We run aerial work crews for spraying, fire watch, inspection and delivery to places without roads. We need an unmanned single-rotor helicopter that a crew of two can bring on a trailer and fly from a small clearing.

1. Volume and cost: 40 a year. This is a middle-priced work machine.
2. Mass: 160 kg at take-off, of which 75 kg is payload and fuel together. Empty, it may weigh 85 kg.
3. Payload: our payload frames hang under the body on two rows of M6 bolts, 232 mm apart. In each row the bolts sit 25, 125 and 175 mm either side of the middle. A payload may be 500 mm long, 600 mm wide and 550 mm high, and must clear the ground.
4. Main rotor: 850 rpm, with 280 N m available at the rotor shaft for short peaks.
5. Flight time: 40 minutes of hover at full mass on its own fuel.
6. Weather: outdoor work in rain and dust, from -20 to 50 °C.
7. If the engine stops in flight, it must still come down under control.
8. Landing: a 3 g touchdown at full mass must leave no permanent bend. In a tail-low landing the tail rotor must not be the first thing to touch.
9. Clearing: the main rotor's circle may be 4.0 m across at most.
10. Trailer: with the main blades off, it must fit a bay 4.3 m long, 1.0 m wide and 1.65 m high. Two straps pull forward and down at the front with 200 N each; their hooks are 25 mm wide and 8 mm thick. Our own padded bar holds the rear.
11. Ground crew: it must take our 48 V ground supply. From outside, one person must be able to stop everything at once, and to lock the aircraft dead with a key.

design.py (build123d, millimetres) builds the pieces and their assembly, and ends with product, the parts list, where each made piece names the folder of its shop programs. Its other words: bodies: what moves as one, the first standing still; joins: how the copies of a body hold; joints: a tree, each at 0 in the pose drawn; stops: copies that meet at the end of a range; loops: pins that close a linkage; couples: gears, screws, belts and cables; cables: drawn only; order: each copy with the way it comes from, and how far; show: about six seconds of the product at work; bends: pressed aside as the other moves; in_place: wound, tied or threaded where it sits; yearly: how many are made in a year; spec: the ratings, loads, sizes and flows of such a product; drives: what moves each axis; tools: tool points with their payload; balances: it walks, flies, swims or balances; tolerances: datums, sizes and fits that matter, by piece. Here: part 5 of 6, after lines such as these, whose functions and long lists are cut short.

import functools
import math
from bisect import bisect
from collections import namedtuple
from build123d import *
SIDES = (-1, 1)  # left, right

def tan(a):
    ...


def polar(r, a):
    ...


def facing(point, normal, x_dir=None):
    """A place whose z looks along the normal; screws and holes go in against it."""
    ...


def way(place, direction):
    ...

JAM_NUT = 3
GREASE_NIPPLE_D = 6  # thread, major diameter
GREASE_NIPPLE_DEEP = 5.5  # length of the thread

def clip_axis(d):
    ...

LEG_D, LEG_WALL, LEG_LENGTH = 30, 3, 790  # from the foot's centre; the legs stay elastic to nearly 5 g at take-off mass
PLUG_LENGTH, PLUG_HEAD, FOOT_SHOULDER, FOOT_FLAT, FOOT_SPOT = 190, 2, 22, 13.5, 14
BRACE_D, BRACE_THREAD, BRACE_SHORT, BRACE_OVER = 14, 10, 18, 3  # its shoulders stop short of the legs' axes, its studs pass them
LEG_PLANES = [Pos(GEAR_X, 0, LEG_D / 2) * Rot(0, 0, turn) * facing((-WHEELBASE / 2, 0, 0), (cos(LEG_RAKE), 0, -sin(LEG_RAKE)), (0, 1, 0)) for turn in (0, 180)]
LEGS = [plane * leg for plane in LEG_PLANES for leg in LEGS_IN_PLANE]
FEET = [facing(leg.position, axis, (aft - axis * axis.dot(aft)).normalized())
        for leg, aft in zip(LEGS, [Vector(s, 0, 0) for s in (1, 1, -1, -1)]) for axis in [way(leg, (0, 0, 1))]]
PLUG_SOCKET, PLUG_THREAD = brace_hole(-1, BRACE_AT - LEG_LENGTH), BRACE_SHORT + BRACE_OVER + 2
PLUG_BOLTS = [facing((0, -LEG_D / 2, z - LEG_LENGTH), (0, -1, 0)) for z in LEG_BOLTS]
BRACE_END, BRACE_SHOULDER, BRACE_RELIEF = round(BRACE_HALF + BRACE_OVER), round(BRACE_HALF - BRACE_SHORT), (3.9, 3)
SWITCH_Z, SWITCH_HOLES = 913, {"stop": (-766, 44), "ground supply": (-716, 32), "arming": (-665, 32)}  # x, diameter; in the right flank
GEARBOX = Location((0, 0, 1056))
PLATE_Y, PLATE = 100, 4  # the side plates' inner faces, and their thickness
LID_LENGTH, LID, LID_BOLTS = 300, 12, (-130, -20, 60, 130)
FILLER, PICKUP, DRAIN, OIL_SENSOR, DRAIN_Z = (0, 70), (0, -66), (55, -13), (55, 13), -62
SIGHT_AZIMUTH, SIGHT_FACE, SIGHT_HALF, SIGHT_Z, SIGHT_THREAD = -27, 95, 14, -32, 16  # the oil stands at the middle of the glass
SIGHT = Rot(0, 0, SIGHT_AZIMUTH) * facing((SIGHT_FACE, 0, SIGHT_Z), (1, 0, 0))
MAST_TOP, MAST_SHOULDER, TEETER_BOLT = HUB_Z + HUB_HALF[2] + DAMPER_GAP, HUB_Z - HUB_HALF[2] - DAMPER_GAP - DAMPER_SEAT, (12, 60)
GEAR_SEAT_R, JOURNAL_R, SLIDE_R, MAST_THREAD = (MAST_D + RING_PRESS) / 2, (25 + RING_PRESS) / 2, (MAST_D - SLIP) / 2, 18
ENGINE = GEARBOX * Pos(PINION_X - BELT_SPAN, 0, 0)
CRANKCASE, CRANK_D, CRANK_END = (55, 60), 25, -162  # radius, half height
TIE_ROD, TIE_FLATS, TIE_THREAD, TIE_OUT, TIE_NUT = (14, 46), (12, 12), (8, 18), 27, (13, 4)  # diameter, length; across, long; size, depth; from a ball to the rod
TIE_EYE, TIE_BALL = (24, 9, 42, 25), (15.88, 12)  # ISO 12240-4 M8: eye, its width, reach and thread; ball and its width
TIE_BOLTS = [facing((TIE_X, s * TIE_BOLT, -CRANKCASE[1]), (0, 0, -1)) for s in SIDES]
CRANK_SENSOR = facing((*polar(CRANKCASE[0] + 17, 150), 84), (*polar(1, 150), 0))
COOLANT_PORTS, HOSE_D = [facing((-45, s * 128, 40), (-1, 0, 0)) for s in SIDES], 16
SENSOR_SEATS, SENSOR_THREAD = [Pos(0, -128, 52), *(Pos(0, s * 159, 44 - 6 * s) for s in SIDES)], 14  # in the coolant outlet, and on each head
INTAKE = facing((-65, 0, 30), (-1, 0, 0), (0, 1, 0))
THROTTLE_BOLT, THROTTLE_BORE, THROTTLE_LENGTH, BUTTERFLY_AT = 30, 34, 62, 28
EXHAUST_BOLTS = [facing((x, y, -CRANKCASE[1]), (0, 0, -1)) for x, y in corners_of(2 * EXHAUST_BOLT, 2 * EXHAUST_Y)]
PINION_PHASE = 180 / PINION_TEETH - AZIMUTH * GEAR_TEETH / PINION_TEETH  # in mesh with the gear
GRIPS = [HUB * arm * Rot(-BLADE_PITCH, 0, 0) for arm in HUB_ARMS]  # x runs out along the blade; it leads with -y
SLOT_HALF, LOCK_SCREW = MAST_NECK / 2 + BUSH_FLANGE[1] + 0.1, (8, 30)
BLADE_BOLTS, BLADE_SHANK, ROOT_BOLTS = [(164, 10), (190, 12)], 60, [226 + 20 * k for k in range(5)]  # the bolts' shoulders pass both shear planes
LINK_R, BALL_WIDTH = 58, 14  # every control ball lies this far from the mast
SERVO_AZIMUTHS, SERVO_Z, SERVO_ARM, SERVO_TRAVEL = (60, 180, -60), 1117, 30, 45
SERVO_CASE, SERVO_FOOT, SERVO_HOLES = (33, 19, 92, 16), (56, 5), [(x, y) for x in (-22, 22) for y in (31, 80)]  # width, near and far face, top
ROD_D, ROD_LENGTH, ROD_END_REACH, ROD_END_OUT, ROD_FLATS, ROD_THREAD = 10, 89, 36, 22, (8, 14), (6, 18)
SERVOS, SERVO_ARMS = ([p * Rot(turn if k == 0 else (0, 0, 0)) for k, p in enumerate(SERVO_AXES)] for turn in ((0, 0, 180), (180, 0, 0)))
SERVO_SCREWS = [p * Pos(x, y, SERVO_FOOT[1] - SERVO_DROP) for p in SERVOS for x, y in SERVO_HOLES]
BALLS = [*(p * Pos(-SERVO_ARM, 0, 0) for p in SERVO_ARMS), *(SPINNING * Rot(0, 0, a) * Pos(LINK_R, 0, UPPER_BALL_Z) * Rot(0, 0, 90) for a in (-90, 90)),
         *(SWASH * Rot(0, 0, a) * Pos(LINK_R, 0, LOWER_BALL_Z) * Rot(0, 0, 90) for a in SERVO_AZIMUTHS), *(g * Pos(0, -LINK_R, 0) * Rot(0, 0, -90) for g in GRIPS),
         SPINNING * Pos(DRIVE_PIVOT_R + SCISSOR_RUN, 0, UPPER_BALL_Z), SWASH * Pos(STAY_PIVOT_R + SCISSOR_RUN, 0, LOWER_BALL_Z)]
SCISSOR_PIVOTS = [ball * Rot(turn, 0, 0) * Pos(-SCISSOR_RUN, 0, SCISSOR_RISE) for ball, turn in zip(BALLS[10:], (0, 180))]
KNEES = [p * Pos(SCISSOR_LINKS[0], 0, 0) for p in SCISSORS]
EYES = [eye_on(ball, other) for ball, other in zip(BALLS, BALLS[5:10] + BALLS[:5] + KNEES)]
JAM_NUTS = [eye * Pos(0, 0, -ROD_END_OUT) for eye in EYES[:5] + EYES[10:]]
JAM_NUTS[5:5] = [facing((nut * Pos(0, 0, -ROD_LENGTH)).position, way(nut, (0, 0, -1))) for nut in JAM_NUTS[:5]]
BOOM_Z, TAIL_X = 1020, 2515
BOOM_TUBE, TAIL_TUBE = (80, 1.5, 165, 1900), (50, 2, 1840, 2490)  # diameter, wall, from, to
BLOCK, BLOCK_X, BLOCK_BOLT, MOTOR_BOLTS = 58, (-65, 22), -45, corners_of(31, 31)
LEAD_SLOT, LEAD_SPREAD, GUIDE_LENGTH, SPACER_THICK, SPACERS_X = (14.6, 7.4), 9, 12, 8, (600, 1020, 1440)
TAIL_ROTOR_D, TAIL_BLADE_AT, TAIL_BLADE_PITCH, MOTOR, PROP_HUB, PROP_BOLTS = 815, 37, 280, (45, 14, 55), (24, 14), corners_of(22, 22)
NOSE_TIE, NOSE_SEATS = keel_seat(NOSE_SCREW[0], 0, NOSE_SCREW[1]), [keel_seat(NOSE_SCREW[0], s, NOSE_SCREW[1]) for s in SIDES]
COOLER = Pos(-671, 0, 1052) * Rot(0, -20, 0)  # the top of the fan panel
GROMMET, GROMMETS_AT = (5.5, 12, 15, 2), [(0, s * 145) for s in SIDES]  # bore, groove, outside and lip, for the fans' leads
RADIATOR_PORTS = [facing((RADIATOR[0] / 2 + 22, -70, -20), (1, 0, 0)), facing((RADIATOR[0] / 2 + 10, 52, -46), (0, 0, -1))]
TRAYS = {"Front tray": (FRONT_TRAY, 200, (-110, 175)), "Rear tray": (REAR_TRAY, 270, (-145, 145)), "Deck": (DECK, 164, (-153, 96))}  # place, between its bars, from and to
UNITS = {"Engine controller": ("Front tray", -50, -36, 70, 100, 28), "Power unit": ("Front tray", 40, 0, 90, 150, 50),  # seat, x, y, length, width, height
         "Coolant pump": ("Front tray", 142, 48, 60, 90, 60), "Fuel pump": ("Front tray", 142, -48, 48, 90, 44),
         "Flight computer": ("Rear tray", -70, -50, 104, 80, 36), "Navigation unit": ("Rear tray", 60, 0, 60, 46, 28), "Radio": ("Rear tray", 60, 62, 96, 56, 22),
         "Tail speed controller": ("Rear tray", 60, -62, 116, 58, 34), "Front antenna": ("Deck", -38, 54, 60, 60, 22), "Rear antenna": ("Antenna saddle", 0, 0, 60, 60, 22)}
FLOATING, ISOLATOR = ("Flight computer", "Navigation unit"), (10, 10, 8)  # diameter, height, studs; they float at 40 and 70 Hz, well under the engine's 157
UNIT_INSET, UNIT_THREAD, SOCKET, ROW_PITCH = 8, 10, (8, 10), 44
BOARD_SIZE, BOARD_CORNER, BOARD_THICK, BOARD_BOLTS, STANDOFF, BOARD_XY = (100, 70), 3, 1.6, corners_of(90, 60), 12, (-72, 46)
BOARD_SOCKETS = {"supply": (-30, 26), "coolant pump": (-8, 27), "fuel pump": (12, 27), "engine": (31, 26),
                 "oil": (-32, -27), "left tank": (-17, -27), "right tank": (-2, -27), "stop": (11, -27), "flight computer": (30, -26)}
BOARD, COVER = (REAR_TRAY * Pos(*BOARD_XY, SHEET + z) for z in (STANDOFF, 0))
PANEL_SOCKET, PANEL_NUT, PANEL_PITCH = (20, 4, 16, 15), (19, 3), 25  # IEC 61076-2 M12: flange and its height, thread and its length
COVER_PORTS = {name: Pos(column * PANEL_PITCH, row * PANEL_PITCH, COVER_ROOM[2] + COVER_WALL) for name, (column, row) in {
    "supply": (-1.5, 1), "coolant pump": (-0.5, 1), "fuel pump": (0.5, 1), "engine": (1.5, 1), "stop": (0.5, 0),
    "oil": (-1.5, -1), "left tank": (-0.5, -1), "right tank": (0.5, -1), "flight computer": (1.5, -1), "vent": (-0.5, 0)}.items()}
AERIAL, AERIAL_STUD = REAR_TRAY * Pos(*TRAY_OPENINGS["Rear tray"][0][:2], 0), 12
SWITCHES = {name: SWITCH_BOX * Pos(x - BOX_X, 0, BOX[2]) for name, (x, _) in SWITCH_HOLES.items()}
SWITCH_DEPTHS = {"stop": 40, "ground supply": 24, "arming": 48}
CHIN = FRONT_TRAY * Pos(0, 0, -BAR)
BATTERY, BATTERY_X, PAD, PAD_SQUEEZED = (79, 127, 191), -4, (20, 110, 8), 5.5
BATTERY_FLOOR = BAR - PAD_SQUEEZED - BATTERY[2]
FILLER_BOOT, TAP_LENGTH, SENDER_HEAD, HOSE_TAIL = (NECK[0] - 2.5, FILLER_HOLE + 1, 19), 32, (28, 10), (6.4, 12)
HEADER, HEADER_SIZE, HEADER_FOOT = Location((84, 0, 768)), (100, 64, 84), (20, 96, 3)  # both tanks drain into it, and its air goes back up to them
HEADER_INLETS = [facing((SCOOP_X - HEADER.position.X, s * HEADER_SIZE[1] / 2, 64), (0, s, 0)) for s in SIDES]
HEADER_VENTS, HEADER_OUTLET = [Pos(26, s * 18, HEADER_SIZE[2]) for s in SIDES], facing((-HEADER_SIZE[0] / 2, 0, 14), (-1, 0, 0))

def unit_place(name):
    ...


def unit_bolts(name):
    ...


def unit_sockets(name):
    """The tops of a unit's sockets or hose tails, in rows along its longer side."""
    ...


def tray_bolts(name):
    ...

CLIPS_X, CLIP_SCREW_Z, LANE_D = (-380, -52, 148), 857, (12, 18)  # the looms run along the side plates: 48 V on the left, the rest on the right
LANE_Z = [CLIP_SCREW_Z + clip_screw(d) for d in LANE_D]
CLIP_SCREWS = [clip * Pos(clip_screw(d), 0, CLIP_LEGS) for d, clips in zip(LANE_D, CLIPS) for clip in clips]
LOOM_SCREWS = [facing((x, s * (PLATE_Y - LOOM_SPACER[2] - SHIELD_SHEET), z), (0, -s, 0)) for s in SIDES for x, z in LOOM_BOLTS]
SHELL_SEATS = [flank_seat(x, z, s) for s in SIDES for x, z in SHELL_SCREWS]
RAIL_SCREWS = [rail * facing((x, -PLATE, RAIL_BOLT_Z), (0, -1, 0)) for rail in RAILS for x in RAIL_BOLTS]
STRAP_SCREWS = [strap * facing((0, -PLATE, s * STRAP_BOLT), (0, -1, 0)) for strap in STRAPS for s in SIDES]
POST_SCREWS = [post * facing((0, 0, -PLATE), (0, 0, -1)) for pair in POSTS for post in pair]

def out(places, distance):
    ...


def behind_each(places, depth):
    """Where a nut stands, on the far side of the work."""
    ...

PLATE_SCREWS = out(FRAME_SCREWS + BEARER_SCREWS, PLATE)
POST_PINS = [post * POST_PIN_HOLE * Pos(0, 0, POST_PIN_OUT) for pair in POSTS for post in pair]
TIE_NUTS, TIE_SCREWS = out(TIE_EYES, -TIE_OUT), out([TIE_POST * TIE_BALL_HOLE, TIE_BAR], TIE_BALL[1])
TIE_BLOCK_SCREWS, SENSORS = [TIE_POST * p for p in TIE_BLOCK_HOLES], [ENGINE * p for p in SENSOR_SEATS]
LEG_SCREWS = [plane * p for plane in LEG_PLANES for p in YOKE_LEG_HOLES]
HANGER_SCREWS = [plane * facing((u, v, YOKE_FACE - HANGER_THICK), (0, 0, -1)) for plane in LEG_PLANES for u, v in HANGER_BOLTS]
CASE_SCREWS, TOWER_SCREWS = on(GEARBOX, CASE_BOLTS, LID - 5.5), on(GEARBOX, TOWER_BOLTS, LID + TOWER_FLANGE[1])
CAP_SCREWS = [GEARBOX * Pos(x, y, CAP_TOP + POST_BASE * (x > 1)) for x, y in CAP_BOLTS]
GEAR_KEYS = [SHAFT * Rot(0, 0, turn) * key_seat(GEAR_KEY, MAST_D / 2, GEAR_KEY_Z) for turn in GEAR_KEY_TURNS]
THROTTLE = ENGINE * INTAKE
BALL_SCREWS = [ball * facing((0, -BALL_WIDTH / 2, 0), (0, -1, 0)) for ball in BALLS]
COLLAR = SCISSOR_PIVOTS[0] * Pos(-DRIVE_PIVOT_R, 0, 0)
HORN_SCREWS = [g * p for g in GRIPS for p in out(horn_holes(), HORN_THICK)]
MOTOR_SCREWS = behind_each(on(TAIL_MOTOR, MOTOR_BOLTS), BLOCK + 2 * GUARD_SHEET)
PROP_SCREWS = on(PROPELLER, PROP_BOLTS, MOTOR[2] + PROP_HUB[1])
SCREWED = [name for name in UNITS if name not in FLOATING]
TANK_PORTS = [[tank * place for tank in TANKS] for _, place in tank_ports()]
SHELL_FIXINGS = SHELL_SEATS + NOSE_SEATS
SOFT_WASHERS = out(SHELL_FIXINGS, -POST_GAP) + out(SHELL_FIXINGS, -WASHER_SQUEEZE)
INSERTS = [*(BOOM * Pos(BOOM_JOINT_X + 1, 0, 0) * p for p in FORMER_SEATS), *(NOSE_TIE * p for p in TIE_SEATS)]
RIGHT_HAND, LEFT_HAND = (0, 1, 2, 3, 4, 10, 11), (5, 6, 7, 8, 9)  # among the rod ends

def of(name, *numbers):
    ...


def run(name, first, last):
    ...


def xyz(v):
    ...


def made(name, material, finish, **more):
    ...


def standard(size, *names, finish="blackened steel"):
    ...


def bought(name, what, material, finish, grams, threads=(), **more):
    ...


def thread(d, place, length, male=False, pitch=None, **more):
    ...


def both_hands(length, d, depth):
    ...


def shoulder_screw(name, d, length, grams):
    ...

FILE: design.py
def at_eye(name, n):
    """The copy of a rod end, its ball or its jam nut at the n-th ball."""
    return f"Left-hand {name.lower()}-{LEFT_HAND.index(n) + 1}" if n in LEFT_HAND else f"{name}-{RIGHT_HAND.index(n) + 1}"


def at_balls(*numbers):
    return [copy for n in numbers for copy in (at_eye("Rod end ball", n), f"{BALL_SCREW}-{n + 1}")]


def unit(name, what, finish, grams, copy=None):
    return bought(copy or name, what, "aluminium", finish, grams, [thread(4, facing((x, y, 0), (0, 0, -1)), UNIT_THREAD) for x, y in unit_bolts(name)])


def bearing(name, what, grams=None):
    extra = {"material": "bearing steel 100Cr6", "finish": "ground steel"}
    return {f"{name} {ring} ring": {"bought": what, **({**extra, "grams": g} if grams else {})} for ring, g in zip(("inner", "outer"), grams or (0, 0))}


def put(copies, direction=None, travel=None):
    step = {"put": [copies] if isinstance(copies, str) else list(copies)}
    return {**step, "from": xyz(Vector(direction).normalized()), "travel": travel} if travel else step

def along(name, places, travel, numbers=None, where=lambda p: True):
    """Steps that bring copies in along their own z; those that come the same way go in together."""
    ways = {}
    for n in range(1, len(places) + 1) if numbers is None else numbers:
        if where(places[n - 1].position):
            ways.setdefault(tuple(xyz(way(places[n - 1], (0, 0, 1)))), []).append(n)
    return [put(of(name, *ns), direction, travel) for direction, ns in ways.items()]


def group(name, steps, direction, travel):
    return [{"group": name, "steps": steps}, put("@" + name, direction, travel)]


def rings(name):
    return [f"{name} inner ring-1", f"{name} outer ring-1"]


def joint(name, kind, parent, child, place, axis, **more):
    return {"name": name, "type": kind, "on": parent, "moves": child, "at": xyz(place), "axis": xyz(way(place, axis)), **more}


def lead(d, finish, *corners):
    """A cable or hose on the frame that runs straight from corner to corner, with bends of a good three diameters."""
    ps = [Vector(xyz(p)) for p in corners]
    ways = [(b - a).normalized() for a, b in zip(ps, ps[1:])]
    points = [(ps[0], ways[0])]
    for corner, before, after in zip(ps[1:], ways, ways[1:]):
        back = 3.2 * d * tan(before.get_angle(after) / 2)
        points += [(corner - before * back, before), (corner + after * back, after)]
    return {"d": d, "finish": finish, "through": [["frame", xyz(p), xyz(heading)] for p, heading in [*points, (ps[-1], ways[-1])]]}


def rising(place, z):
    """Two corners: a socket, and the point above it at that height."""
    x, y, _ = xyz(place)
    return [place, (x, y, z)]


def socket(name, k, z):
    return rising(unit_place(name) * unit_sockets(name)[k], z)


def off_board(name, z):
    """From a socket on the board's cover."""
    return rising(COVER * COVER_PORTS[name] * Pos(0, 0, PANEL_SOCKET[1]), z)


def pigtail(name):
    """Under the cover, from a plug on the board to the back of a socket."""
    return lead(3, SIGNAL, *rising(BOARD * Pos(*BOARD_SOCKETS[name], BOARD_THICK), 891), *rising(COVER * COVER_PORTS[name] * Pos(0, 0, -PANEL_SOCKET[3]), 902)[::-1])


def to_lane(start, k, x):
    """From a socket out through the right side plate, down to the k-th of seven places in the clips, and forward under the tank as far as x."""
    top, (beside, above) = start[-1], LANE_PLACES[k]
    y, z = PLATE_Y + PLATE + clip_axis(LANE_D[1]) + beside, LANE_Z[1] + above
    return [*start, (top[0], y + 14, top[2]), (top[0], y + 14, z), (245, y + 14, z), (180, y, z), (x, y, z)]


def tail_lead(d, finish, k, side, layer, low, end):
    """One of four leads that lie two by two: under the boom's root, through its spacers and guides, and down out of the tail block to the motor."""
    foot, top = socket("Tail speed controller", k, 949 - TAIL_LEAD * layer)
    y, wide, dx, z = TAIL_LEAD * side, LEAD_SPREAD * side, TAIL_LEAD * layer, BOOM_Z + TAIL_LEAD * layer
    return lead(d, finish, foot, top, (top[0] - 110, y, top[2]), (125 - dx, y, top[2]), (125 - dx, y, z), (BOOM_TUBE[2] + 20, y, z), (BOOM_TUBE[2] + 100, wide, z),
                (TAIL_X + BLOCK_BOLT + 6, wide, z), (TAIL_X + dx, y + 1 - layer, z + 3.5), (TAIL_X + dx, y + 1 - layer, low), (TAIL_X + end, 52, low),
                (TAIL_X + end, 38, BOOM_Z - math.sqrt((MOTOR[0] - 8) ** 2 - end ** 2)))


def behind_switch(name, dx=0, dz=0):
    x, y, z = xyz(SWITCHES[name])
    return x + dx, y - SWITCH_DEPTHS[name], z + dz


def leaving(port, length):
    return [port, port * Pos(0, 0, length)]


X, Y, UP, DOWN, AHEAD, LEFT = (1, 0, 0), (0, 1, 0), (0, 0, 1), (0, 0, -1), (-1, 0, 0), (0, -1, 0)
AL, AL7, SHEET_AL, SILVER, GREY, WHITE, RED, BLACK = "aluminium 6061-T6", "aluminium 7075-T6", "aluminium 5052-H32", "aluminium", "#aeb4bb", "#e4e6e8 paint", "#c8360f paint", "black paint"
PALE, FLAKE = "#dfe6ee paint", "black zinc-flake steel"
POST_NAMES = ["Upper front post", "Lower front post", "Middle post", "Lower rear post", "Upper rear post"]
LOCKED = ", thread lock"
FRAME_SCREW, BALL_SCREW, UNIT_SCREW = (name + LOCKED for name in ("Frame screw", "Ball screw", "Unit screw"))
SHELL_SCREW = "Shell screw, nylon patch"  # liquid thread lock would craze the shells
ENGINE_NAME = "petrol motor, 210 cc liquid-cooled opposed twin engine, 28 kW at 9400 rpm, with 48 V starter-generator and crank sensor"
SERVO_NAME = "sealed brushless servo 24 V, steel gears, absolute encoder, CAN, 12 N m at 4.4 A, 20 N m peak at 7.3 A, with 30 mm arm"
MOTOR_NAME = "brushless outrunner motor 90 x 55, 48 V, 120 Kv, 2.5 kW, 6 kW peak, Hall encoder, sealed bearings"
THROTTLE_NAME = "34 mm throttle body with injector and servo 24 V 2 N m, position, air temperature and pressure sensors"
CLUTCH_NAME = "three-shoe centrifugal clutch, 45 N m, 22 mm keyed bore, with 26-tooth HTD 8M pulley"
EYE_NAME, FAN_NAME = "high-misalignment rod end M6, male, ball 14 wide, 20 degrees", "high-pressure axial fan 120 x 120 x 38, 48 V 96 W, 11000 rpm, speed input, IP68"
NEEDLE_NAMES = "needle roller bearing 35 x 42 x 20, drawn cup, 46 kN static", "needle roller bearing 40 x 47 x 20, drawn cup, 52 kN static"
THRUST_NAME = "cylindrical roller thrust bearing 81105, 25 x 42 x 11, 25 kN dynamic, 69 kN static"
FILLER_NAME, TAP_NAME = "flush vented expanding filler cap for a 26 mm mouth, folding lever, NBR seal", "push-in fuel shut-off tap with NBR grommet, 6 mm hose tail"
SENDER_NAME = "capacitive fuel level sensor 5 V, 168 long, with vent tail and NBR grommet"
AERIAL_NAME, CLIP_NAMES = "rod aerial 2.4 GHz, 150 long, M10 x 1 bulkhead socket with lock nut", [f"P-clip {d} mm, band 12 wide, rubber-lined steel, M5" for d in LANE_D]
SOCKET_NAME, VENT_NAME = "circular connector M12 T, 4 pins, panel, front mount, IP67, 63 V, 12 A", "membrane vent plug M16 x 1.5, IP67, with lock nut"
STOP_NAME = "emergency stop switch, 22 mm, red mushroom, two break contacts 10 A 24 V"
ARMING_NAME, GROUND_NAME = "battery master switch 60 V 200 A, 22 mm bush, with auxiliary contact and removable key", "ground supply and charging socket 60 V 15 A, 22 mm bush, with cap"


def plate_steps(k):
    """What is fixed to a side plate before it joins the frame."""
    side = lambda p: p.Y * SIDES[k] > 0
    outward, clip = (0, SIDES[k], 0), ("Small clip", "Large clip")[k]
    posts = [step for n, name in enumerate(POST_NAMES) for step in group(f"{name} {k + 1}", [put(f"{name}-{k + 1}"), *along("Post pin", POST_PINS, 12, [2 * n + k + 1])], outward, 20)]
    return [put(f"Side plate-{k + 1}"), *posts, *along("Post screw" + LOCKED, POST_SCREWS, 25, where=side),
            put(f"Payload rail-{k + 1}", outward, 20), *along("Rail screw", RAIL_SCREWS, 25, where=side),
            *along("Rail nut", behind_each(RAIL_SCREWS, 0), 15, where=side), *along("Strap screw", STRAP_SCREWS, 20, where=side),
            *(put([f"{clip} band-{n}", f"{clip} liner-{n}"], outward, 15) for n in range(1, len(CLIPS_X) + 1)), *along("Clip screw", CLIP_SCREWS, 25, where=side),
            *along("Clip nut", behind_each(CLIP_SCREWS, 0), 15, where=side),
            *group(f"loom shield {k + 1}", [put(f"Loom shield-{k + 1}"), *along("Shield screw", LOOM_SCREWS, 20, where=side), *along("Shield spacer", behind_each(LOOM_SCREWS, 0), 20, where=side)],
                   (0, -SIDES[k], 0), 20), *along("Shield nut", behind_each(LOOM_SCREWS, 0), 15, where=side)]


def plate_screws(k):
    return along(FRAME_SCREW, PLATE_SCREWS, 25, where=lambda p: p.Y * SIDES[k] > 0)


def unit_steps(seat):
    """The units on a tray or saddle; those that float get their isolators first."""
    steps = []
    for name in (name for name in UNITS if UNITS[name][0] == seat):
        copy = {"Front antenna": "Satellite antenna-1", "Rear antenna": "Satellite antenna-2"}.get(name, name + "-1")
        first = 4 * (FLOATING if name in FLOATING else SCREWED).index(name) + 1
        if name in FLOATING:
            steps += [*group(name, [put(copy), put(run("Isolator", first, first + 3), DOWN, 12)], UP, 20), put(run("Isolator nut", first, first + 3), DOWN, 12)]
        else:
            steps += [put(copy, UP, 20), put(run(UNIT_SCREW, first, first + 3), DOWN, 15)]
    return steps


def tray_steps(name, more):
    first = sum(len(tray_bolts(other)) for other in list(TRAYS)[:list(TRAYS).index(name)])
    return [*group(name, [put(name + "-1"), *unit_steps(name), *more], LEFT, 220), put(run("Tray screw" + LOCKED, first + 1, first + len(tray_bolts(name))), UP, 15)]


def leg_steps(k):
    plane, steps = LEG_PLANES[k], [put(f"Leg brace-{k + 1}"), put(f"Brace hanger-{k + 1}", Y, 280)]
    for s, name in enumerate(("Left leg", "Right leg")):
        n = 2 * k + s
        welded = [put(f"{name}-{k + 1}"), put(f"Foot-{n + 1}", way(LEGS[n], DOWN), 40), *([put(f"Tie-down eye-{n + 1}", way(FEET[n], AHEAD), 15)] if k == 0 else []),
                  put(f"Leg plug-{n + 1}", way(LEGS[n], UP), PLUG_LENGTH + 10)]
        steps += group(f"leg {n + 1}", welded, way(plane, (SIDES[s], 0, 0)), 40)
    return [*group(f"legs {k + 1}", steps, way(plane, DOWN), 60), *along("Leg screw" + LOCKED, LEG_SCREWS, 45, range(4 * k + 1, 4 * k + 5)),
            *along("Hanger screw" + LOCKED, HANGER_SCREWS, 40, (2 * k + 1, 2 * k + 2))]


def eye_steps(n):
    return [put(at_eye("Jam nut", n), way(JAM_NUTS[n], UP), 10), put([at_eye("Rod end", n), at_eye("Rod end ball", n)], way(JAM_NUTS[n], UP), 25)]


def rod_steps(k):
    return [*group(f"rod {k + 1}", [put(f"Control rod-{k + 1}"), *eye_steps(k), *eye_steps(k + 5)], way(BALLS[k], LEFT) + way(BALLS[k + 5], LEFT), 25),
            *along(BALL_SCREW, BALL_SCREWS, 28, (k + 1, k + 6))]


def scissor_steps(k):
    steps = [put(f"Scissor knuckle-{k + 1}"), *eye_steps(10 + k), put(f"Scissor link-{k + 1}", way(EYES[10 + k], DOWN), 25), put(f"Scissor pin-{k + 3}", way(KNEES[k], Y), 30)]
    return [*group(f"scissor {k + 1}", steps, way(SCISSOR_PIVOTS[k], X), 30), put(f"Scissor pin-{k + 1}", way(KNEES[k], Y), 30), *along(BALL_SCREW, BALL_SCREWS, 28, [11 + k])]


def grip_steps(k):
    n, outward = k + 1, way(GRIPS[k], X)
    needles = lambda which: [f"{which} needle bearing {part}-{n}" for part in ("cup", "needles")]
    steps = [put(f"Blade grip-{n}"), put(needles("Inner"), -outward, 30), put(f"Grip seal-{n}", -outward, 10), put(f"Grease nipple-{n}", way(GRIPS[k], Y), 10),
             put([f"Thrust bearing rollers-{n}", f"Thrust bearing shaft washer-{n}"], outward, 115), put(needles("Outer"), outward, 100),
             put(f"Spindle-{n}", -outward, 60), put(f"Thrust collar-{n}", outward, 105), put(f"Grip washer-{n}", -outward, 35)]
    return [*group(f"grip {n}", steps, outward, 35), put(f"Spindle screw{LOCKED}-{n}", outward, 195),
            *group(f"grease cap {n}", [put(f"Grease cap-{n}"), put(f"Cap O-ring-{n}", -outward, 10)], outward, 75)]


def horn_steps(k):
    return [put(f"Pitch horn-{k + 1}", way(GRIPS[k], LEFT), 20), *along("Horn screw" + LOCKED, HORN_SCREWS, 25, (2 * k + 1, 2 * k + 2))]


def blade_steps(k):
    n, up, aft, outward = k + 1, way(GRIPS[k], UP), way(GRIPS[k], Y), way(GRIPS[k], X)
    steps = [put(f"Blade spar-{n}"), put(f"Root filler-{n}", aft, 40), put(f"Blade core-{n}", aft, 25),
             *(put(f"{name}-{2 * n - 1 + i}", side, 15) for name in ("Blade skin", "Root cuff", "Root doubler") for i, side in enumerate((up, -up))),
             put(run("Doubler screw", 5 * k + 1, 5 * n), up, 40), put(run("Doubler nut", 5 * k + 1, 5 * n), -up, 15),
             put(f"Balance screw{LOCKED}-{n}", outward, 25), put(f"Blade tip-{n}", outward, 30)]
    return [*group(f"blade {n}", steps, outward, 70), put([f"Drag bolt-{n}", f"Root bolt-{n}"], up, 80),
            *(put([f"Drag bolt {name}-{n}", f"Root bolt {name}-{n}"], -up, 20) for name in ("washer", "nut"))]


def tank_steps(k):
    n, outward = k + 1, (0, SIDES[k], 0)
    steps = [put(f"Fuel tank-{n}"), put([f"Tank tap-{n}", f"Tap seal-{n}"], DOWN, 15), put([f"Level sender-{n}", f"Sender seal-{n}"], UP, 175), put([f"Filler cap-{n}", f"Filler seal-{n}"], UP, 20)]
    return [put(of("Foam pad", 2 * n - 1, 2 * n), outward, 15), *group(f"tank {n}", steps, outward, 30),
            put(of("Tank strap", 2 * n - 1, 2 * n), outward, 110), put(run("Strap nut", 4 * k + 1, 4 * n), outward, 15)]


def shell_fixing_steps(inside, outside):
    """Soft washers under a shell at the first fixings; washers and screws on it at the others."""
    return [*along("Shell washer", SOFT_WASHERS, 5, inside), *along("Shell washer", SOFT_WASHERS, 5, [n + len(SHELL_FIXINGS) for n in outside]), *along(SHELL_SCREW, SHELL_FIXINGS, 20, outside)]


MESH_ASIDE = 12  # the pinion comes down this far out of mesh, so that its lower bearing passes the gear
PINION_STEPS = [put("Pinion shaft-1"), put(rings("Lower pinion bearing"), DOWN, 70), put("Seal sleeve-1", DOWN, 55), put(rings("Upper pinion bearing"), UP, 20)]
TRAIN_STEPS = [  # built outside the case, where an anvil reaches both ends of each shaft
    put("Mast-1"), *along("Gear key", GEAR_KEYS, 15), put("Main gear-1", DOWN, 75), put("Gear circlip-1", DOWN, 25), put(rings("Lower mast bearing"), DOWN, 20),
    {"group": "lid", "steps": [put("Gearbox lid-1"), *group("pinion", PINION_STEPS, DOWN, 20)]},  # the lid is warmed to take the pinion's bearing
    {"put": ["@lid"], "path": [[-MESH_ASIDE, 0, 0], [0, 0, 385]]},
    *group("tower", [put("Mast tower-1"), put(rings("Upper mast bearing"), UP, 30)], UP, 375),  # pressed on by the inner ring, with the mast's foot on the anvil
    *along("Tower screw" + LOCKED, TOWER_SCREWS, 25)]
GEARBOX_STEPS = [  # tower and bearing cap are bedded on flange sealant; the oil goes in at the breather
    put("Gear case-1"), put([*of("Case dowel", 1, 2), "Case O-ring-1"], UP, 15), put(["Drain plug-1", "Oil sensor-1"], DOWN, 22), put("Sight glass-1", way(SIGHT, UP), 15),
    *group("gear train", TRAIN_STEPS, UP, 125),  # both lower outer rings slide into their seats
    *along("Case screw" + LOCKED, CASE_SCREWS, 25), put("Pinion seal-1", DOWN, 55), put("Bearing cap-1", UP, 265), put("Mast seal-1", UP, 260), put("Stay post-1", UP, 20),
    *along("Cap screw" + LOCKED, CAP_SCREWS, 30), put(["Breather-1", "Rotor speed sensor-1"], UP, 30),
    put("Freewheel key-1", (*polar(1, PINION_PHASE), 0), 15), *group("pulley", [put("Large pulley-1"), put("Freewheel-2", DOWN, 45), put("Freewheel-1", DOWN, 30), put("Pulley key-1", DOWN, 40)], DOWN, 45),
    put("Shaft end washer-1", DOWN, 15), put(f"Shaft end screw{LOCKED}-1", DOWN, 25),
    *(put([f"Swashplate servo-{n}", f"Servo arm-{n}"], UP, 30) for n in (1, 2, 3)), *along("Servo screw" + LOCKED, SERVO_SCREWS, 15),
    *group("swashplate", [put("Turning ring-1"), put("Ball seat-1", UP, 35), put("Swashplate ball-1", UP, 40), put("Ball seat-2", UP, 25), put("Seat circlip-1", UP, 15),
                          *group("fixed ring", [put("Fixed ring-1"), put(rings("Swashplate bearing"), DOWN, 25), put("Outer circlip-1", DOWN, 10)], DOWN, 25),
                          put("Inner circlip-1", DOWN, 10)], UP, 200),
    *(step for k in range(3) for step in rod_steps(k)), *scissor_steps(1),
    put("Drive collar-1", UP, 130), put(f"Collar screw{LOCKED}-1", way(COLLAR, Y), 25), *scissor_steps(0)]
ENGINE_STEPS = [
    put(["Engine-1", "Crankshaft-1"]), put(run("Engine mount", 1, 4), UP, 30), put("Clutch key-1", X, 15), put(["Clutch hub-1", "Clutch drum-1"], DOWN, 95),
    put("Shaft end washer-2", DOWN, 15), put(f"Shaft end screw{LOCKED}-2", DOWN, 25),
    *group("exhaust", [put("Silencer-1"), put("Heat shield-1", Y, 35), put("Heat shield-2", LEFT, 35)], DOWN, 130), put(["Throttle body-1", "Throttle butterfly-1"], AHEAD, 50),
    put(run("Engine screw" + LOCKED, 1, 4), DOWN, 230), put(of("Engine screw" + LOCKED, 5, 6), AHEAD, 75), put(run("Engine temperature sensor", 1, len(SENSORS)), UP, 25)]
TIE_STEPS = [
    put("Tie rod-1"), put("Tie jam nut-1", X, 10), put(["Tie rod end-1", "Tie rod end ball-1"], X, 25),
    put("Left-hand tie jam nut-1", AHEAD, 10), put(["Left-hand tie rod end-1", "Left-hand tie rod end ball-1"], AHEAD, 25),
    put("Tie block-1", UP, 15), *along("Tie screw" + LOCKED, TIE_SCREWS, 28, [1])]
SWITCH_STEPS = [
    put("Switch box-1"), put("Arming switch-1", LEFT, 120), put("Arming switch nut-1", Y, 45), put(["Emergency stop button-1", "Ground supply socket-1"], Y, 50),
    put(["Stop button nut-1", "Ground supply nut-1"], LEFT, 80)]
COVER_STEPS = [
    put("Board cover-1"), put([*run("Cover socket", 1, len(BOARD_SOCKETS)), "Cover vent-1"], UP, 20), put([*run("Cover socket nut", 1, len(BOARD_SOCKETS)), "Cover vent nut-1"], DOWN, 65)]
NOSE_STEPS = [
    put("Left shell-1"), put(f"Shell washer-{len(SHELL_SEATS) + 1}", way(NOSE_SEATS[0], DOWN), 10),
    *group("nose tie", [put("Nose tie-1"), *along("Threaded insert", INSERTS, 15, (3, 4))], way(NOSE_SEATS[0], DOWN), 15), *shell_fixing_steps([len(SHELL_FIXINGS)], [len(SHELL_SEATS) + 1])]
BOOM_STEPS = [
    put("Boom tube-1"), *(put(f"Lead spacer-{n}", X, BOOM_TUBE[3] + 10 - x) for n, x in enumerate(SPACERS_X, 1)), put("Boom grommet-1", AHEAD, 15),
    *group("rear antenna", [put("Antenna saddle-1"), *unit_steps("Antenna saddle")], UP, 20),
    put("Joint former-1", X, 750), *along("Threaded insert", INSERTS, 15, (1, 2)), put("Middle former-1", X, 400), put("Reducer sleeve-1", X, 70),
    *group("tail tube", [put("Tail tube-1"), put("Lead guide-1", AHEAD, 50), put("Lead guide-2", X, 35)], X, 80), put("Sleeve screw-1", UP, 95),
    put("Boom nut-1", DOWN, 15), put("Rear former-1", X, 550), put("Fairing end-1", X, 240), put("Left boom fairing-1", LEFT, 100), put("Right boom fairing-1", Y, 100), put("Fin-1", UP, 30),
    put("Tail block-1", X, 50), put("Tail grommet-1", DOWN, 15), put("Block screw-1", UP, 75), put("Boom nut-2", DOWN, 15),
    *group("guard", [put("Guard web-1"), put("Guard side-1", LEFT, 10), put("Guard side-2", Y, 10)], X, 110), put(["Tail motor stator-1", "Tail motor bell-1"], Y, 20),
    *along("Motor screw" + LOCKED, MOTOR_SCREWS, 75), put("Tail propeller-1", Y, 20), *along("Propeller screw" + LOCKED, PROP_SCREWS, 25)]
NORMAL = way(COOLER, UP)

POWER, SIGNAL, COOLANT, FUEL = "#b8401a rubber", "black rubber", "#1c2c58 rubber", "#e2ded0 plastic"
GENERATOR, SPARK_PLUGS = ENGINE * facing((*polar(CRANKCASE[0] + 3, 210), 84), (*polar(1, 210), 0)), [ENGINE * Pos(0, s * 186, -6 * s - 5) for s in SIDES]
SERVO_SOCKETS = [p * Pos(0, SERVO_CASE[2] - 12, SERVO_CASE[3] + 8) for p in SERVOS]
POWER_LANE_Y, TAIL_LEAD, PHASE_D = -PLATE_Y - PLATE - clip_axis(LANE_D[0]), 3.5, 6.8
LANE_PLACES = [polar(6, 90), polar(6, 30), polar(6, 150), (0, 0), polar(6, 210), polar(6, -30), polar(6, -90)]
TAPS, SENDER_TAILS = out(TANK_PORTS[1], TAP_LENGTH), out(TANK_PORTS[2], SENDER_HEAD[1] + HOSE_TAIL[1])
on_panel = lambda *corners: [COOLER * Pos(c) for c in corners]
on_header = lambda port: HEADER * port * Pos(0, 0, HOSE_TAIL[1])
CABLES = [
    # battery, generator, ground supply and the tail's 48 V
    lead(LANE_D[0], POWER, *rising(CHIN * Pos(BATTERY_X - 35, 56, BATTERY_FLOOR + BATTERY[2]), 921), behind_switch("arming", -9, 8)),
    lead(LANE_D[0], POWER, behind_switch("arming", 11, -1), (-654, 88, SWITCH_Z - 1), (-654, 88, 989), *socket("Power unit", 3, 989)[::-1]),
    lead(6, POWER, behind_switch("ground supply"), (-716, 36, SWITCH_Z), (-716, 36, 970), *socket("Power unit", 4, 970)[::-1]),
    lead(LANE_D[0], POWER, *leaving(GENERATOR, 50), (-402, -60, 1010), (-470, -33, 1010), *socket("Power unit", 8, 1010)[::-1]),
    lead(LANE_D[0], POWER, *socket("Power unit", 7, 990), (-540, -141, 990), (-490, POWER_LANE_Y, LANE_Z[0]), (250, POWER_LANE_Y, LANE_Z[0]), (305, -140, 954), *socket("Tail speed controller", 1, 954)[::-1]),
    tail_lead(PHASE_D, POWER, 2, -1, -1, 934, 3), tail_lead(PHASE_D, POWER, 3, -1, 1, 925, 12), tail_lead(PHASE_D, POWER, 4, 1, 1, 944, 21), tail_lead(4, SIGNAL, 5, 1, -1, 952, -5),
    # the servos, each from its own fuse
    *(lead(5, SIGNAL, *socket("Power unit", k, 994), (-560, y, 1012), (-456, y, 1020), (-456, y, 1124), (-370, y, 1170), *via, *rising(SERVO_SOCKETS[n], 1170)[::-1])
      for n, k, y, via in ((1, 2, -83, []), (2, 1, -89, [(70, -89, 1170)]), (0, 0, -95, [(150, -95, 1170), (150, 36, 1170)]))),
    # each side's two fans, from a fuse of their own
    *(lead(5, SIGNAL, *socket("Power unit", k, 967), (-578, y, 967), *on_panel((0, y, -90), (0, y, 18), (0, s * 90, 18), (43, s * 90, 18))) for k, s, (_, y) in zip((6, 11), SIDES, GROMMETS_AT)),
    *(lead(3, SIGNAL, *on_panel((43, s * 50, 6), (-43, s * 50, 6))) for s in SIDES),
    # the stop button's two contacts
    lead(5, SIGNAL, behind_switch("stop", 0, 2), (-766, 52, 915), (-700, 52, 967), *socket("Power unit", 5, 967)[::-1]),
    lead(5, SIGNAL, *to_lane(off_board("stop", 958), 3, -560), (-610, 118, 897), (-766, 118, 897), behind_switch("stop", 0, -6)),
    # the right lane
    lead(6, POWER, *to_lane(off_board("supply", 950), 0, -470), (-560, 128, 976), *socket("Power unit", 10, 976)[::-1]),
    lead(5, SIGNAL, *to_lane([*socket("Flight computer", 3, 962), (293, 0, 962), (293, 10, 962), (293, 40, 950)], 1, -410), (-460, 140, 878), (-544, 140, 988), (-544, 12, 988), *socket("Power unit", 9, 988)[::-1]),
    lead(5, SIGNAL, *to_lane(off_board("coolant pump", 950), 2, -448), (-448, 48, 875), (-448, 48, 923), (-471, 48, 923)),
    lead(5, SIGNAL, *to_lane(off_board("fuel pump", 950), 4, -438), (-438, -48, 860), (-438, -48, 915), (-479, -48, 915)),
    lead(5, SIGNAL, *to_lane(off_board("engine", 950), 5, -530), (-604, 124, 945), (-684, 124, 945), (-684, 0, 945), *socket("Engine controller", 2, 945)[::-1]),
    # the engine controller's own leads: two plugs, throttle and injector, crank sensor, and the coolant and head sensors
    *(lead(7, SIGNAL, *socket("Engine controller", k, 954), (-668, s * 158, 954), (-560, s * 158, 954), (-460, s * 154, 1000), *rising(plug, 1000)[::-1]) for k, s, plug in zip((4, 7), SIDES, SPARK_PLUGS)),
    lead(5, SIGNAL, *socket("Engine controller", 5, 946), (-650, -48, 946), (-530, -48, 946), (-470, -48, 972), *rising(THROTTLE * Pos(0, 51, 40), 972)[::-1]),
    lead(4, SIGNAL, *socket("Engine controller", 6, 960), (-550, -25, 960), (-520, -2, 978), (-440, -2, 978), (-416, 42, 1040), (-416, 42, 1125), *leaving(ENGINE * CRANK_SENSOR, 24)[::-1]),
    *(lead(3, SIGNAL, *socket("Engine controller", k, 944), (x, turn, 944), (x, y, 944), (-570, y, 944), (-400, y, 1030), (-360, y, z), *rising(sensor * Pos(0, 0, 28), z)[::-1])
      for sensor, k, x, turn, y, z in zip(SENSORS, (1, 0, 3), (-690, -699, -696), (-66, -82, 20), (-164, -168, 166), (1147, 1145, 1133))),
    # avionics and sensors
    *(pigtail(name) for name in BOARD_SOCKETS),
    lead(6, SIGNAL, *off_board("flight computer", 964), *socket("Flight computer", 5, 964)[::-1]),
    lead(5, SIGNAL, *socket("Flight computer", 2, 934), *socket("Tail speed controller", 0, 934)[::-1]),
    lead(4, SIGNAL, *socket("Flight computer", 4, 973), *socket("Navigation unit", 0, 973)[::-1]),
    lead(4, SIGNAL, *socket("Flight computer", 1, 936), (340, -88, 936), (512, -88, 936), (512, 62, 936), *socket("Radio", 1, 936)[::-1]),
    lead(3, SIGNAL, *socket("Radio", 0, 914), *rising(AERIAL * Pos(0, 0, AERIAL_STUD), 914)[::-1]),
    lead(4, SIGNAL, *socket("Flight computer", 0, 935), (282, -112, 935), (282, -112, 1112), (0, -112, 1112), *rising(GEARBOX * Pos(*PICKUP, LID + 22), 1112)[::-1]),
    lead(3, SIGNAL, *socket("Navigation unit", 1, 973), (450, 50, 973), (450, 50, 1070), (390, 118, 1050), (390, 118, 1141), (390, 84, 1141)),  # with a drip loop outside the plate
    lead(3, SIGNAL, *socket("Navigation unit", 2, 973), (468, 50, 973), (468, 50, 1082), (620, 0, 1082), unit_place("Rear antenna") * Pos(-30, 0, 11)),
    lead(3, SIGNAL, *off_board("oil", 946), (55, 13, 946), GEARBOX * Pos(*OIL_SENSOR, DRAIN_Z - 28)),
    *(lead(3, SIGNAL, *off_board(name, 972), (266, s * 70, 972), (266, y, 972), (266, y, z), (x + SENDER_HEAD[0] / 2, y, z))
      for name, s, port in zip(("left tank", "right tank"), SIDES, TANK_PORTS[2]) for x, y, z in [xyz(port * Pos(0, 0, 5))]),
    # coolant and fuel
    lead(HOSE_D, COOLANT, *leaving(ENGINE * COOLANT_PORTS[0], 28), *leaving(COOLER * RADIATOR_PORTS[0], 28)[::-1]),
    lead(HOSE_D, COOLANT, *leaving(COOLER * RADIATOR_PORTS[1], 46), *socket("Coolant pump", 0, 984)[::-1]),
    lead(HOSE_D, COOLANT, *socket("Coolant pump", 1, 980), (-414, 80, 1096), *leaving(ENGINE * COOLANT_PORTS[1], 30)[::-1]),
    *(lead(8, FUEL, *rising(tap, on_header(inlet).position.Z), on_header(inlet)) for tap, inlet in zip(TAPS, HEADER_INLETS)),
    *(lead(8, FUEL, *rising(on_header(vent), 895), (156, s * 72, 915), (156, s * 72, 1128), *rising(tail, 1128)[::-1]) for s, vent, tail in zip(SIDES, HEADER_VENTS, SENDER_TAILS)),
    lead(8, FUEL, *leaving(on_header(HEADER_OUTLET), 28), (-6, -140, 812), (-230, -140, 830), (-320, -112, 644), (-430, -90, 644), (-421, -78, 982), *socket("Fuel pump", 0, 982)[::-1]),
    lead(8, FUEL, *socket("Fuel pump", 1, 990), (-402, 52, 990), (-402, 52, 1086), THROTTLE * Pos(THROTTLE_BORE / 2 + 4, 0, 42))]

product = {
    "name": "Unmanned single-rotor helicopter",
    "yearly": 40,
    "balances": True,
    "pieces": {
        **made("Side plate", AL, BLACK), **made("Cross bar", AL, SILVER), **made("Engine bearer", AL, SILVER), **made("Boom saddle", AL, SILVER), **made("Saddle web", SHEET_AL, SILVER),
        **made("Payload rail", "aluminium 6063-T6", SILVER), **{k: v for name in POST_NAMES for k, v in made(name, AL, SILVER).items()},
        **made("Leg yoke", AL, "#1d2358 paint"), **made("Left leg", AL, WHITE), **made("Right leg", AL, WHITE), **made("Foot", AL, WHITE),
        **made("Leg plug", AL, SILVER, threads=[thread(BRACE_THREAD, PLUG_SOCKET, PLUG_THREAD), *(thread(8, p, LEG_D) for p in PLUG_BOLTS)]),
        **made("Leg brace", AL7, SILVER, threads=[thread(BRACE_THREAD, facing((0, 0, s * BRACE_END), (0, 0, s)), BRACE_END - BRACE_SHOULDER - BRACE_RELIEF[1], True) for s in SIDES]),
        **made("Tie-down eye", SHEET_AL, WHITE), **made("Skid", AL, WHITE), **made("Brace hanger", "PA12", "black plastic"),
        **made("Gear case", AL, SILVER), **made("Gearbox lid", AL, SILVER), **made("Mast tower", AL, SILVER), **made("Bearing cap", AL, SILVER),
        **made("Mast", "alloy steel 42CrMo4", "steel", threads=[thread(16, Pos(0, 0, MAST_TOP), MAST_THREAD)]), **made("Main gear", "case-hardening steel 16MnCr5", "steel"), **made("Pinion shaft", "case-hardening steel 16MnCr5", "steel"),
        **made("Large pulley", AL, SILVER), **made("Pulley flange", SHEET_AL, SILVER), **made("Swashplate ball", "phosphor bronze", "bronze"), **made("Ball seat", "acetal (POM)", "black plastic"),
        **made("Turning ring", AL, SILVER), **made("Fixed ring", AL, SILVER), **made("Scissor link", AL, SILVER), **made("Scissor knuckle", AL, SILVER),
        **made("Control rod", AL, SILVER, threads=both_hands(ROD_LENGTH, *ROD_THREAD)), **made("Grease cap", "acetal (POM)", "black plastic"),
        **made("Drive collar", AL, SILVER), **made("Stay post", AL, SILVER), **made("Damper seat", AL, SILVER), **made("Teeter damper", "rubber NR", "black rubber"),
        **made("Head cap", AL, SILVER, threads=[thread(16, Pos(0, 0, -4), 12, True), thread(LOCK_SCREW[0], Pos(0, 0, 8), 24)]),
        **made("Hub", AL7, SILVER), **made("Spindle", "case-hardening steel 16MnCr5", "steel"), **made("Thrust collar", "case-hardening steel 16MnCr5", "steel"),
        **made("Blade grip", AL7, SILVER), **made("Pitch horn", AL7, SILVER),
        **made("Blade spar", AL7, PALE), **made("Blade skin", AL, PALE), **made("Blade tip", "PA12", PALE), **made("Root doubler", AL7, SILVER), **made("Root filler", AL7, SILVER), **made("Root cuff", AL, PALE),
        **made("Blade core", "foam", "white foam"),  # rigid, closed-cell structural foam
        **made("Boom tube", AL, SILVER), **made("Boom clamp", AL, SILVER), **made("Reducer sleeve", AL, SILVER), **made("Tail tube", AL, GREY + " paint"),
        **made("Joint former", "PA12", "white plastic"), **made("Middle former", "PA12", "white plastic"), **made("Rear former", "PA12", "white plastic"),
        **made("Fairing end", "PA12", GREY + " paint"), **made("Fin", "PA12", GREY + " paint"), **made("Tail block", AL, SILVER),
        **made("Lead guide", "PA12", "white plastic"), **made("Lead spacer", "foam", "black foam"), **made("Antenna saddle", "PA12", "white plastic"), **made("Nose tie", "PA12", "white plastic"),
        **made("Switch box", "PA12", "black plastic"), **made("Deck seam cover", "rubber EPDM", GREY + " rubber"), **made("Ridge seam cover", "rubber EPDM", GREY + " rubber"),
        **made("Guard side", SHEET_AL, RED), **made("Guard web", SHEET_AL, RED),
        **made("Left boom fairing", "ASA", GREY + " paint"), **made("Right boom fairing", "ASA", GREY + " paint"),
        **made("Left shell", "ASA", GREY + " paint"), **made("Right shell", "ASA", GREY + " paint"),

        **made("Fan panel", SHEET_AL, BLACK), **made("Front tray", SHEET_AL, SILVER), **made("Rear tray", SHEET_AL, SILVER), **made("Deck", SHEET_AL, BLACK),
        **made("Switching board", "FR4", "green plastic"), **made("Battery case", "PA12", "black plastic"), **made("Foam pad", "foam", "black foam"),
        **made("Fuel tank", "HDPE", "white plastic"), **made("Tank strap", "stainless steel 304", "stainless steel", flexible=True), **made("Heat shield", "stainless steel 304", "stainless steel"),
        **made("Loom shield", "stainless steel 304", "stainless steel"), **made("Pipe shield", "stainless steel 304", "stainless steel"), **made("Tie block", AL, SILVER), **made("Tie rod", AL7, SILVER, threads=both_hands(TIE_ROD[1], *TIE_THREAD)),
        **made("Board cover", "PA12", "black plastic"), **made("Cover gasket", "foam", "black foam"),  # closed-cell EPDM foam
        **standard("ISO7380 M6x16", FRAME_SCREW, "Rail screw", "Post screw" + LOCKED), **standard("ISO7380 M6x25", BALL_SCREW, finish="stainless steel"),
        **standard("ISO7380 M8x20", "Yoke screw" + LOCKED, "Shaft end screw" + LOCKED), **standard("ISO7380 M5x35", "Foot screw", finish="stainless steel"),
        **standard("ISO4762 M8x50", "Tie block screw" + LOCKED), **standard("ISO4762 M8x25", "Tie screw" + LOCKED), **standard("ISO4035 M8", "Tie jam nut", finish="zinc steel"),
        **standard("ISO7380 M4x16", "Shield screw", "Cover screw", finish="stainless steel"), **standard("ISO7380 M5x12", "Tray screw" + LOCKED, "Strap screw", "Pipe shield screw"),
        **standard("ISO7380 M5x16", SHELL_SCREW, "Clip screw", "Box screw", finish="stainless steel"), **standard("ISO7380 M5x20", "Battery case screw" + LOCKED),
        **standard("ISO4762 M4x50", "Fan screw"), **standard("ISO7380 M4x10", UNIT_SCREW, "Flange screw" + LOCKED), **standard("ISO4762 M3x6", "Board screw" + LOCKED),
        **standard("ISO4762 M4x12", "Servo screw" + LOCKED), **standard("ISO4762 M4x22", "Propeller screw" + LOCKED), **standard("ISO4762 M5x16", "Case screw" + LOCKED),
        **standard("ISO4762 M5x20", "Collar screw" + LOCKED), **standard("ISO4762 M5x25", "Cap screw" + LOCKED), **standard("ISO4762 M5x35", "Hanger screw" + LOCKED),
        **standard("ISO4762 M5x75", "Panel screw" + LOCKED), **standard("ISO4762 M5x70", "Motor screw" + LOCKED),
        **standard("ISO4762 M6x20", "Tower screw" + LOCKED, "Engine screw" + LOCKED), **standard("ISO4762 M6x16", "Boom pin screw" + LOCKED), **standard("ISO4762 M6x45", "Clamp screw" + LOCKED),
        **standard("ISO4762 M6x70", "Block screw"), **standard("ISO4762 M6x90", "Sleeve screw"), **standard("ISO7380 M8x40", "Leg screw" + LOCKED), **standard("ISO7380 M6x12", "Web screw" + LOCKED),
        **standard("ISO4762 M8x45", "Mount screw" + LOCKED), **standard("ISO4762 M5x35", "Doubler screw", finish=FLAKE), **standard("ISO4762 M6x20", "Horn screw" + LOCKED, finish=FLAKE),
        **standard("ISO4762 M12x110", "Spindle screw" + LOCKED, finish=FLAKE), **standard("ISO4026 M8x30", "Teeter set screw" + LOCKED, finish=FLAKE), **standard("ISO4026 M8x20", "Balance screw" + LOCKED, finish=FLAKE),
        **shoulder_screw("Teeter bolt", *TEETER_BOLT, 76), **shoulder_screw("Drag bolt", BLADE_BOLTS[0][1], BLADE_SHANK, 52), **shoulder_screw("Root bolt", BLADE_BOLTS[1][1], BLADE_SHANK, 76),
        **standard("ISO7089 M8", "Drag bolt washer", finish="zinc steel"), **standard("ISO7089 M10", "Root bolt washer", "Teeter washer", finish="zinc steel"),
        **standard("ISO10511 M4", "Fan nut", "Isolator nut", "Shield nut", "Cover nut", finish="zinc steel"), **standard("ISO7040 M5", "Foot nut", "Box nut", "Doubler nut", "Strap nut", "Clip nut", "Pipe shield nut", finish="zinc steel"),
        **standard("ISO7040 M6", "Rail nut", "Boom nut", finish="zinc steel"), **standard("ISO7040 M8", "Drag bolt nut", finish="zinc steel"),
        **standard("ISO7040 M10", "Root bolt nut", "Teeter nut", finish="zinc steel"), **standard("ISO4035 M6", "Jam nut", finish="zinc steel"), **standard("INSERT M5x10", "Threaded insert", finish="brass"),
        **bearing("Lower mast bearing", "BEARING 6005"), **bearing("Lower pinion bearing", "BEARING 6205"), **bearing("Upper pinion bearing", "BEARING 6004"),
        **bearing("Upper mast bearing", "double-row angular contact ball bearing 3206, 30 x 62 x 23.8, sealed and greased", (110, 180)),
        **bearing("Swashplate bearing", "thin section bearing 60 x 78 x 10, four-point, sealed", (43, 60)),
        **bought("Case dowel", "hardened dowel pin 6 m6 x 20, steel, ISO 8734", "bearing steel 100Cr6", "ground steel", 4.4),
        **bought("Scissor pin", "hardened dowel pin 5 m6 x 24, steel, ISO 8734", "bearing steel 100Cr6", "ground steel", 3.7),
        **bought("Post pin", "slotted spring pin ISO 8752 3 x 10, heavy duty, 6.32 kN", "spring steel", "oiled spring steel", 0.33, flexible=True),
        **bought("Gear key", "parallel key DIN6885 A 8 x 7 x 50, steel C45", "steel C45", "bright steel", 21),
        **bought("Clutch key", "parallel key DIN6885 A 6 x 6 x 25, steel C45", "steel C45", "bright steel", 6.7),
        **bought("Freewheel key", "low parallel key DIN6885-3 B 8 x 5 x 28, steel C45", "steel C45", "bright steel", 8.8),
        **bought("Pulley key", "low parallel key DIN6885-3 A 6 x 4 x 28, steel C45", "steel C45", "bright steel", 5),
        **bought("Gear circlip", "shaft circlip DIN 471 30 x 1.5, groove 28.6 x 1.6", "spring steel", "blackened steel", 3.2, flexible=True),
        **bought("Seat circlip", "bore circlip DIN 472 52 x 2, groove 55 x 2.15", "spring steel", "blackened steel", 8.2, flexible=True),
        **bought("Inner circlip", "shaft circlip SW 60 x 1.5, groove 58.2 x 1.6", "spring steel", "blackened steel", 4.9, flexible=True),
        **bought("Outer circlip", "bore circlip SB 78 x 2, groove 80.2 x 2.15", "spring steel", "blackened steel", 10, flexible=True),
        **bought("Case O-ring", "O-ring 190 x 2, NBR 70", "rubber NBR", "black rubber", 2.3),
        **bought("Mast seal", "rotary shaft seal 30 x 47 x 7, type A, nbr", "rubber NBR", "black rubber", 15),
        **bought("Pinion seal", "rotary shaft seal 30 x 40 x 7, type A, fkm", "rubber FKM", "black rubber", 9),
        **bought("Seal sleeve", "hardened and ground inner ring 25 x 30 x 20", "bearing steel 100Cr6", "ground steel", 33),
        **bought("Grip seal", "rotary shaft seal 35 x 42 x 4, type A, nbr", "rubber NBR", "black rubber", 3.5), **standard("ORING 44.5x1.5", "Cap O-ring", finish="black rubber"),
        **bought("Grease nipple", "grease nipple M6, DIN 71412 A, straight", "zinc steel", "zinc steel", 3.1, [thread(GREASE_NIPPLE_D, facing((0, 0, -GREASE_NIPPLE_DEEP), DOWN), GREASE_NIPPLE_DEEP, True)]),
        **bought("Sight glass", "oil sight glass M16x1.5 with seal", "aluminium", SILVER, 9, [thread(SIGHT_THREAD, Pos(0, 0, -1), 8, True, 1.5)]),
        **bought("Oil sensor", "oil temperature sensor M12x1.5, NTC 10k, with seal", "brass", "brass", 35, [thread(12, Pos(0, 0, -1), 10, True, 1.5)]),
        **bought("Engine temperature sensor", "coolant and cylinder head temperature sensor M12x1.5, NTC, to 200 C, with seal", "brass", "brass", 35, [thread(12, Pos(0, 0, -1), 10, True, 1.5)]),
        **bought("Breather", "gearbox breather plug M12x1.5 with sintered filter and seal", "mild steel S235", "zinc steel", 25, [thread(12, Pos(0, 0, -1), 9, True, 1.5)]),
        **bought("Drain plug", "screw plug DIN908 M12x1.5, steel, magnetic, with seal", "mild steel S235", "zinc steel", 13, [thread(12, Pos(0, 0, -1), 11, True, 1.5)]),
        **bought("Rotor speed sensor", "Hall speed sensor M8 x 1, 5 to 24 V", "stainless steel 304", "stainless steel", 20, [thread(8, Location(), 19, True, 1)]),
        **bought("Freewheel", "sprag freewheel bearing CSK25PP, 25 x 52 x 15, keyways in both rings, 85 N m", "bearing steel 100Cr6", "ground steel", 140),
        **bought("Shaft end washer", "washer 8.4 x 32 x 3", "steel C45", "zinc steel", 17.6), **bought("Mount washer", "washer 8.4 x 28 x 3", "steel C45", "zinc steel", 13),
        **bought("Belt", "timing belt HTD 8M, 8 mm pitch, 40 wide, endless, 800 long, carbon cords", "rubber", "black rubber", 155, flexible=True),
        **bought("Engine", ENGINE_NAME, "aluminium", "aluminium", 14200,
                 [*(thread(6, p, 16) for p in [*EXHAUST_BOLTS, *(INTAKE * Pos(s * THROTTLE_BOLT, 0, 0) for s in SIDES)]), *(thread(TIE_THREAD[0], p, TIE_THREAD[1]) for p in TIE_BOLTS),
                  *(thread(12, p, SENSOR_THREAD, pitch=1.5) for p in SENSOR_SEATS)]),
        **bought("Crankshaft", ENGINE_NAME, "steel", "steel", 800, [thread(8, facing((0, 0, CRANK_END), DOWN), 22)]),
        **bought("Clutch hub", CLUTCH_NAME, "steel", "blackened steel", 800), **bought("Clutch drum", CLUTCH_NAME, "steel", "zinc steel", 900),
        **bought("Engine mount", "bonded rubber bush 8 x 22 x 20 with steel sleeves, the inner one 25 long", "steel", "black rubber", 35),
        **bought("Silencer", "silencer with two headers, for the 210 cc twin", "stainless steel 304", "stainless steel", 1600),
        **bought("Throttle body", THROTTLE_NAME, "aluminium", "aluminium", 380), **bought("Throttle butterfly", THROTTLE_NAME, "brass", "brass", 25),
        **bought("Air filter", "cone air filter, 42 mm neck, with clip", "rubber", "black rubber", 90),
        **bought("Swashplate servo", SERVO_NAME, "aluminium", BLACK, 480),
        **bought("Servo arm", SERVO_NAME, "aluminium", SILVER, 40, [thread(6, facing((-SERVO_ARM, BALL_WIDTH / 2, 0), LEFT), 11)]),
        **bought("Rod end", EYE_NAME, "steel", "zinc steel", 14, [thread(6, Pos(0, 0, -14), ROD_END_REACH - 14, True)]), **bought("Rod end ball", EYE_NAME, "bearing steel", "chrome", 7),
        **bought("Left-hand rod end", EYE_NAME + ", left-hand thread", "steel", "zinc steel", 14, [thread(6, Pos(0, 0, -14), ROD_END_REACH - 14, True, hand="left")]),
        **bought("Left-hand rod end ball", EYE_NAME + ", left-hand thread", "bearing steel", "chrome", 7),
        **bought("Left-hand jam nut", "thin nut M6, left-hand thread, DIN 439", "steel", "zinc steel", 1.4, [thread(6, Pos(0, 0, JAM_NUT), JAM_NUT, hand="left")]),
        **{name: entry for prefix, hand in (("Tie", "right"), ("Left-hand tie", "left")) for what in [f"rod end M8, male, {hand}-hand, bore 8, 10 kN"] for name, entry in {
            **bought(f"{prefix} rod end", what, "zinc steel", "zinc steel", 21.7, [thread(8, Pos(0, 0, TIE_EYE[3] - TIE_EYE[2]), TIE_EYE[3], True, hand=hand)]),
            **bought(f"{prefix} rod end ball", what, "bearing steel", "chrome", 10.3)}.items()},
        **bought("Left-hand tie jam nut", "thin nut M8, left-hand thread, DIN 439", "steel", "zinc steel", 3, [thread(8, Pos(0, 0, TIE_NUT[1]), TIE_NUT[1], hand="left")]),
        **bought("Shield spacer", "aluminium round spacer M4 x 5, plain, outside 8", "aluminium", SILVER, 0.5),
        **bought("Teeter bush", "flanged composite bush 12 x 14 x 12, flange 20", "mild steel strip with sintered bronze and PTFE lining", "tin-plated steel", 4.9),
        **bought("Grip washer", "PTFE washer 35 x 48 x 2", "PTFE", "white plastic", 3.7),
        **bought("Inner needle bearing cup", NEEDLE_NAMES[0], "case-hardened sheet steel", "bright steel", 24), **bought("Inner needle bearing needles", NEEDLE_NAMES[0], "bearing steel 100Cr6", "bright steel", 20),
        **bought("Outer needle bearing cup", NEEDLE_NAMES[1], "case-hardened sheet steel", "bright steel", 27), **bought("Outer needle bearing needles", NEEDLE_NAMES[1], "bearing steel 100Cr6", "bright steel", 22),
        **bought("Thrust bearing rollers", THRUST_NAME, "bearing steel 100Cr6", "ground steel", 33), **bought("Thrust bearing shaft washer", THRUST_NAME, "bearing steel 100Cr6", "ground steel", 21),
        **bought("Skid plug", "rubber plug for 20 x 2 tube, EPDM", "rubber EPDM", "grey rubber", 3), **bought("Grommet", "rubber grommet 5.5 x 12 x 2, EPDM", "rubber EPDM", "black rubber", 1),
        **bought("Boom grommet", "rubber plug for 80 x 1.5 tube with a 17 mm cable hole, EPDM", "rubber EPDM", "black rubber", 43),
        **bought("Tail grommet", "rubber cable bush for a 24 mm hole, 17 mm bore, EPDM", "rubber EPDM", "black rubber", 2.3),
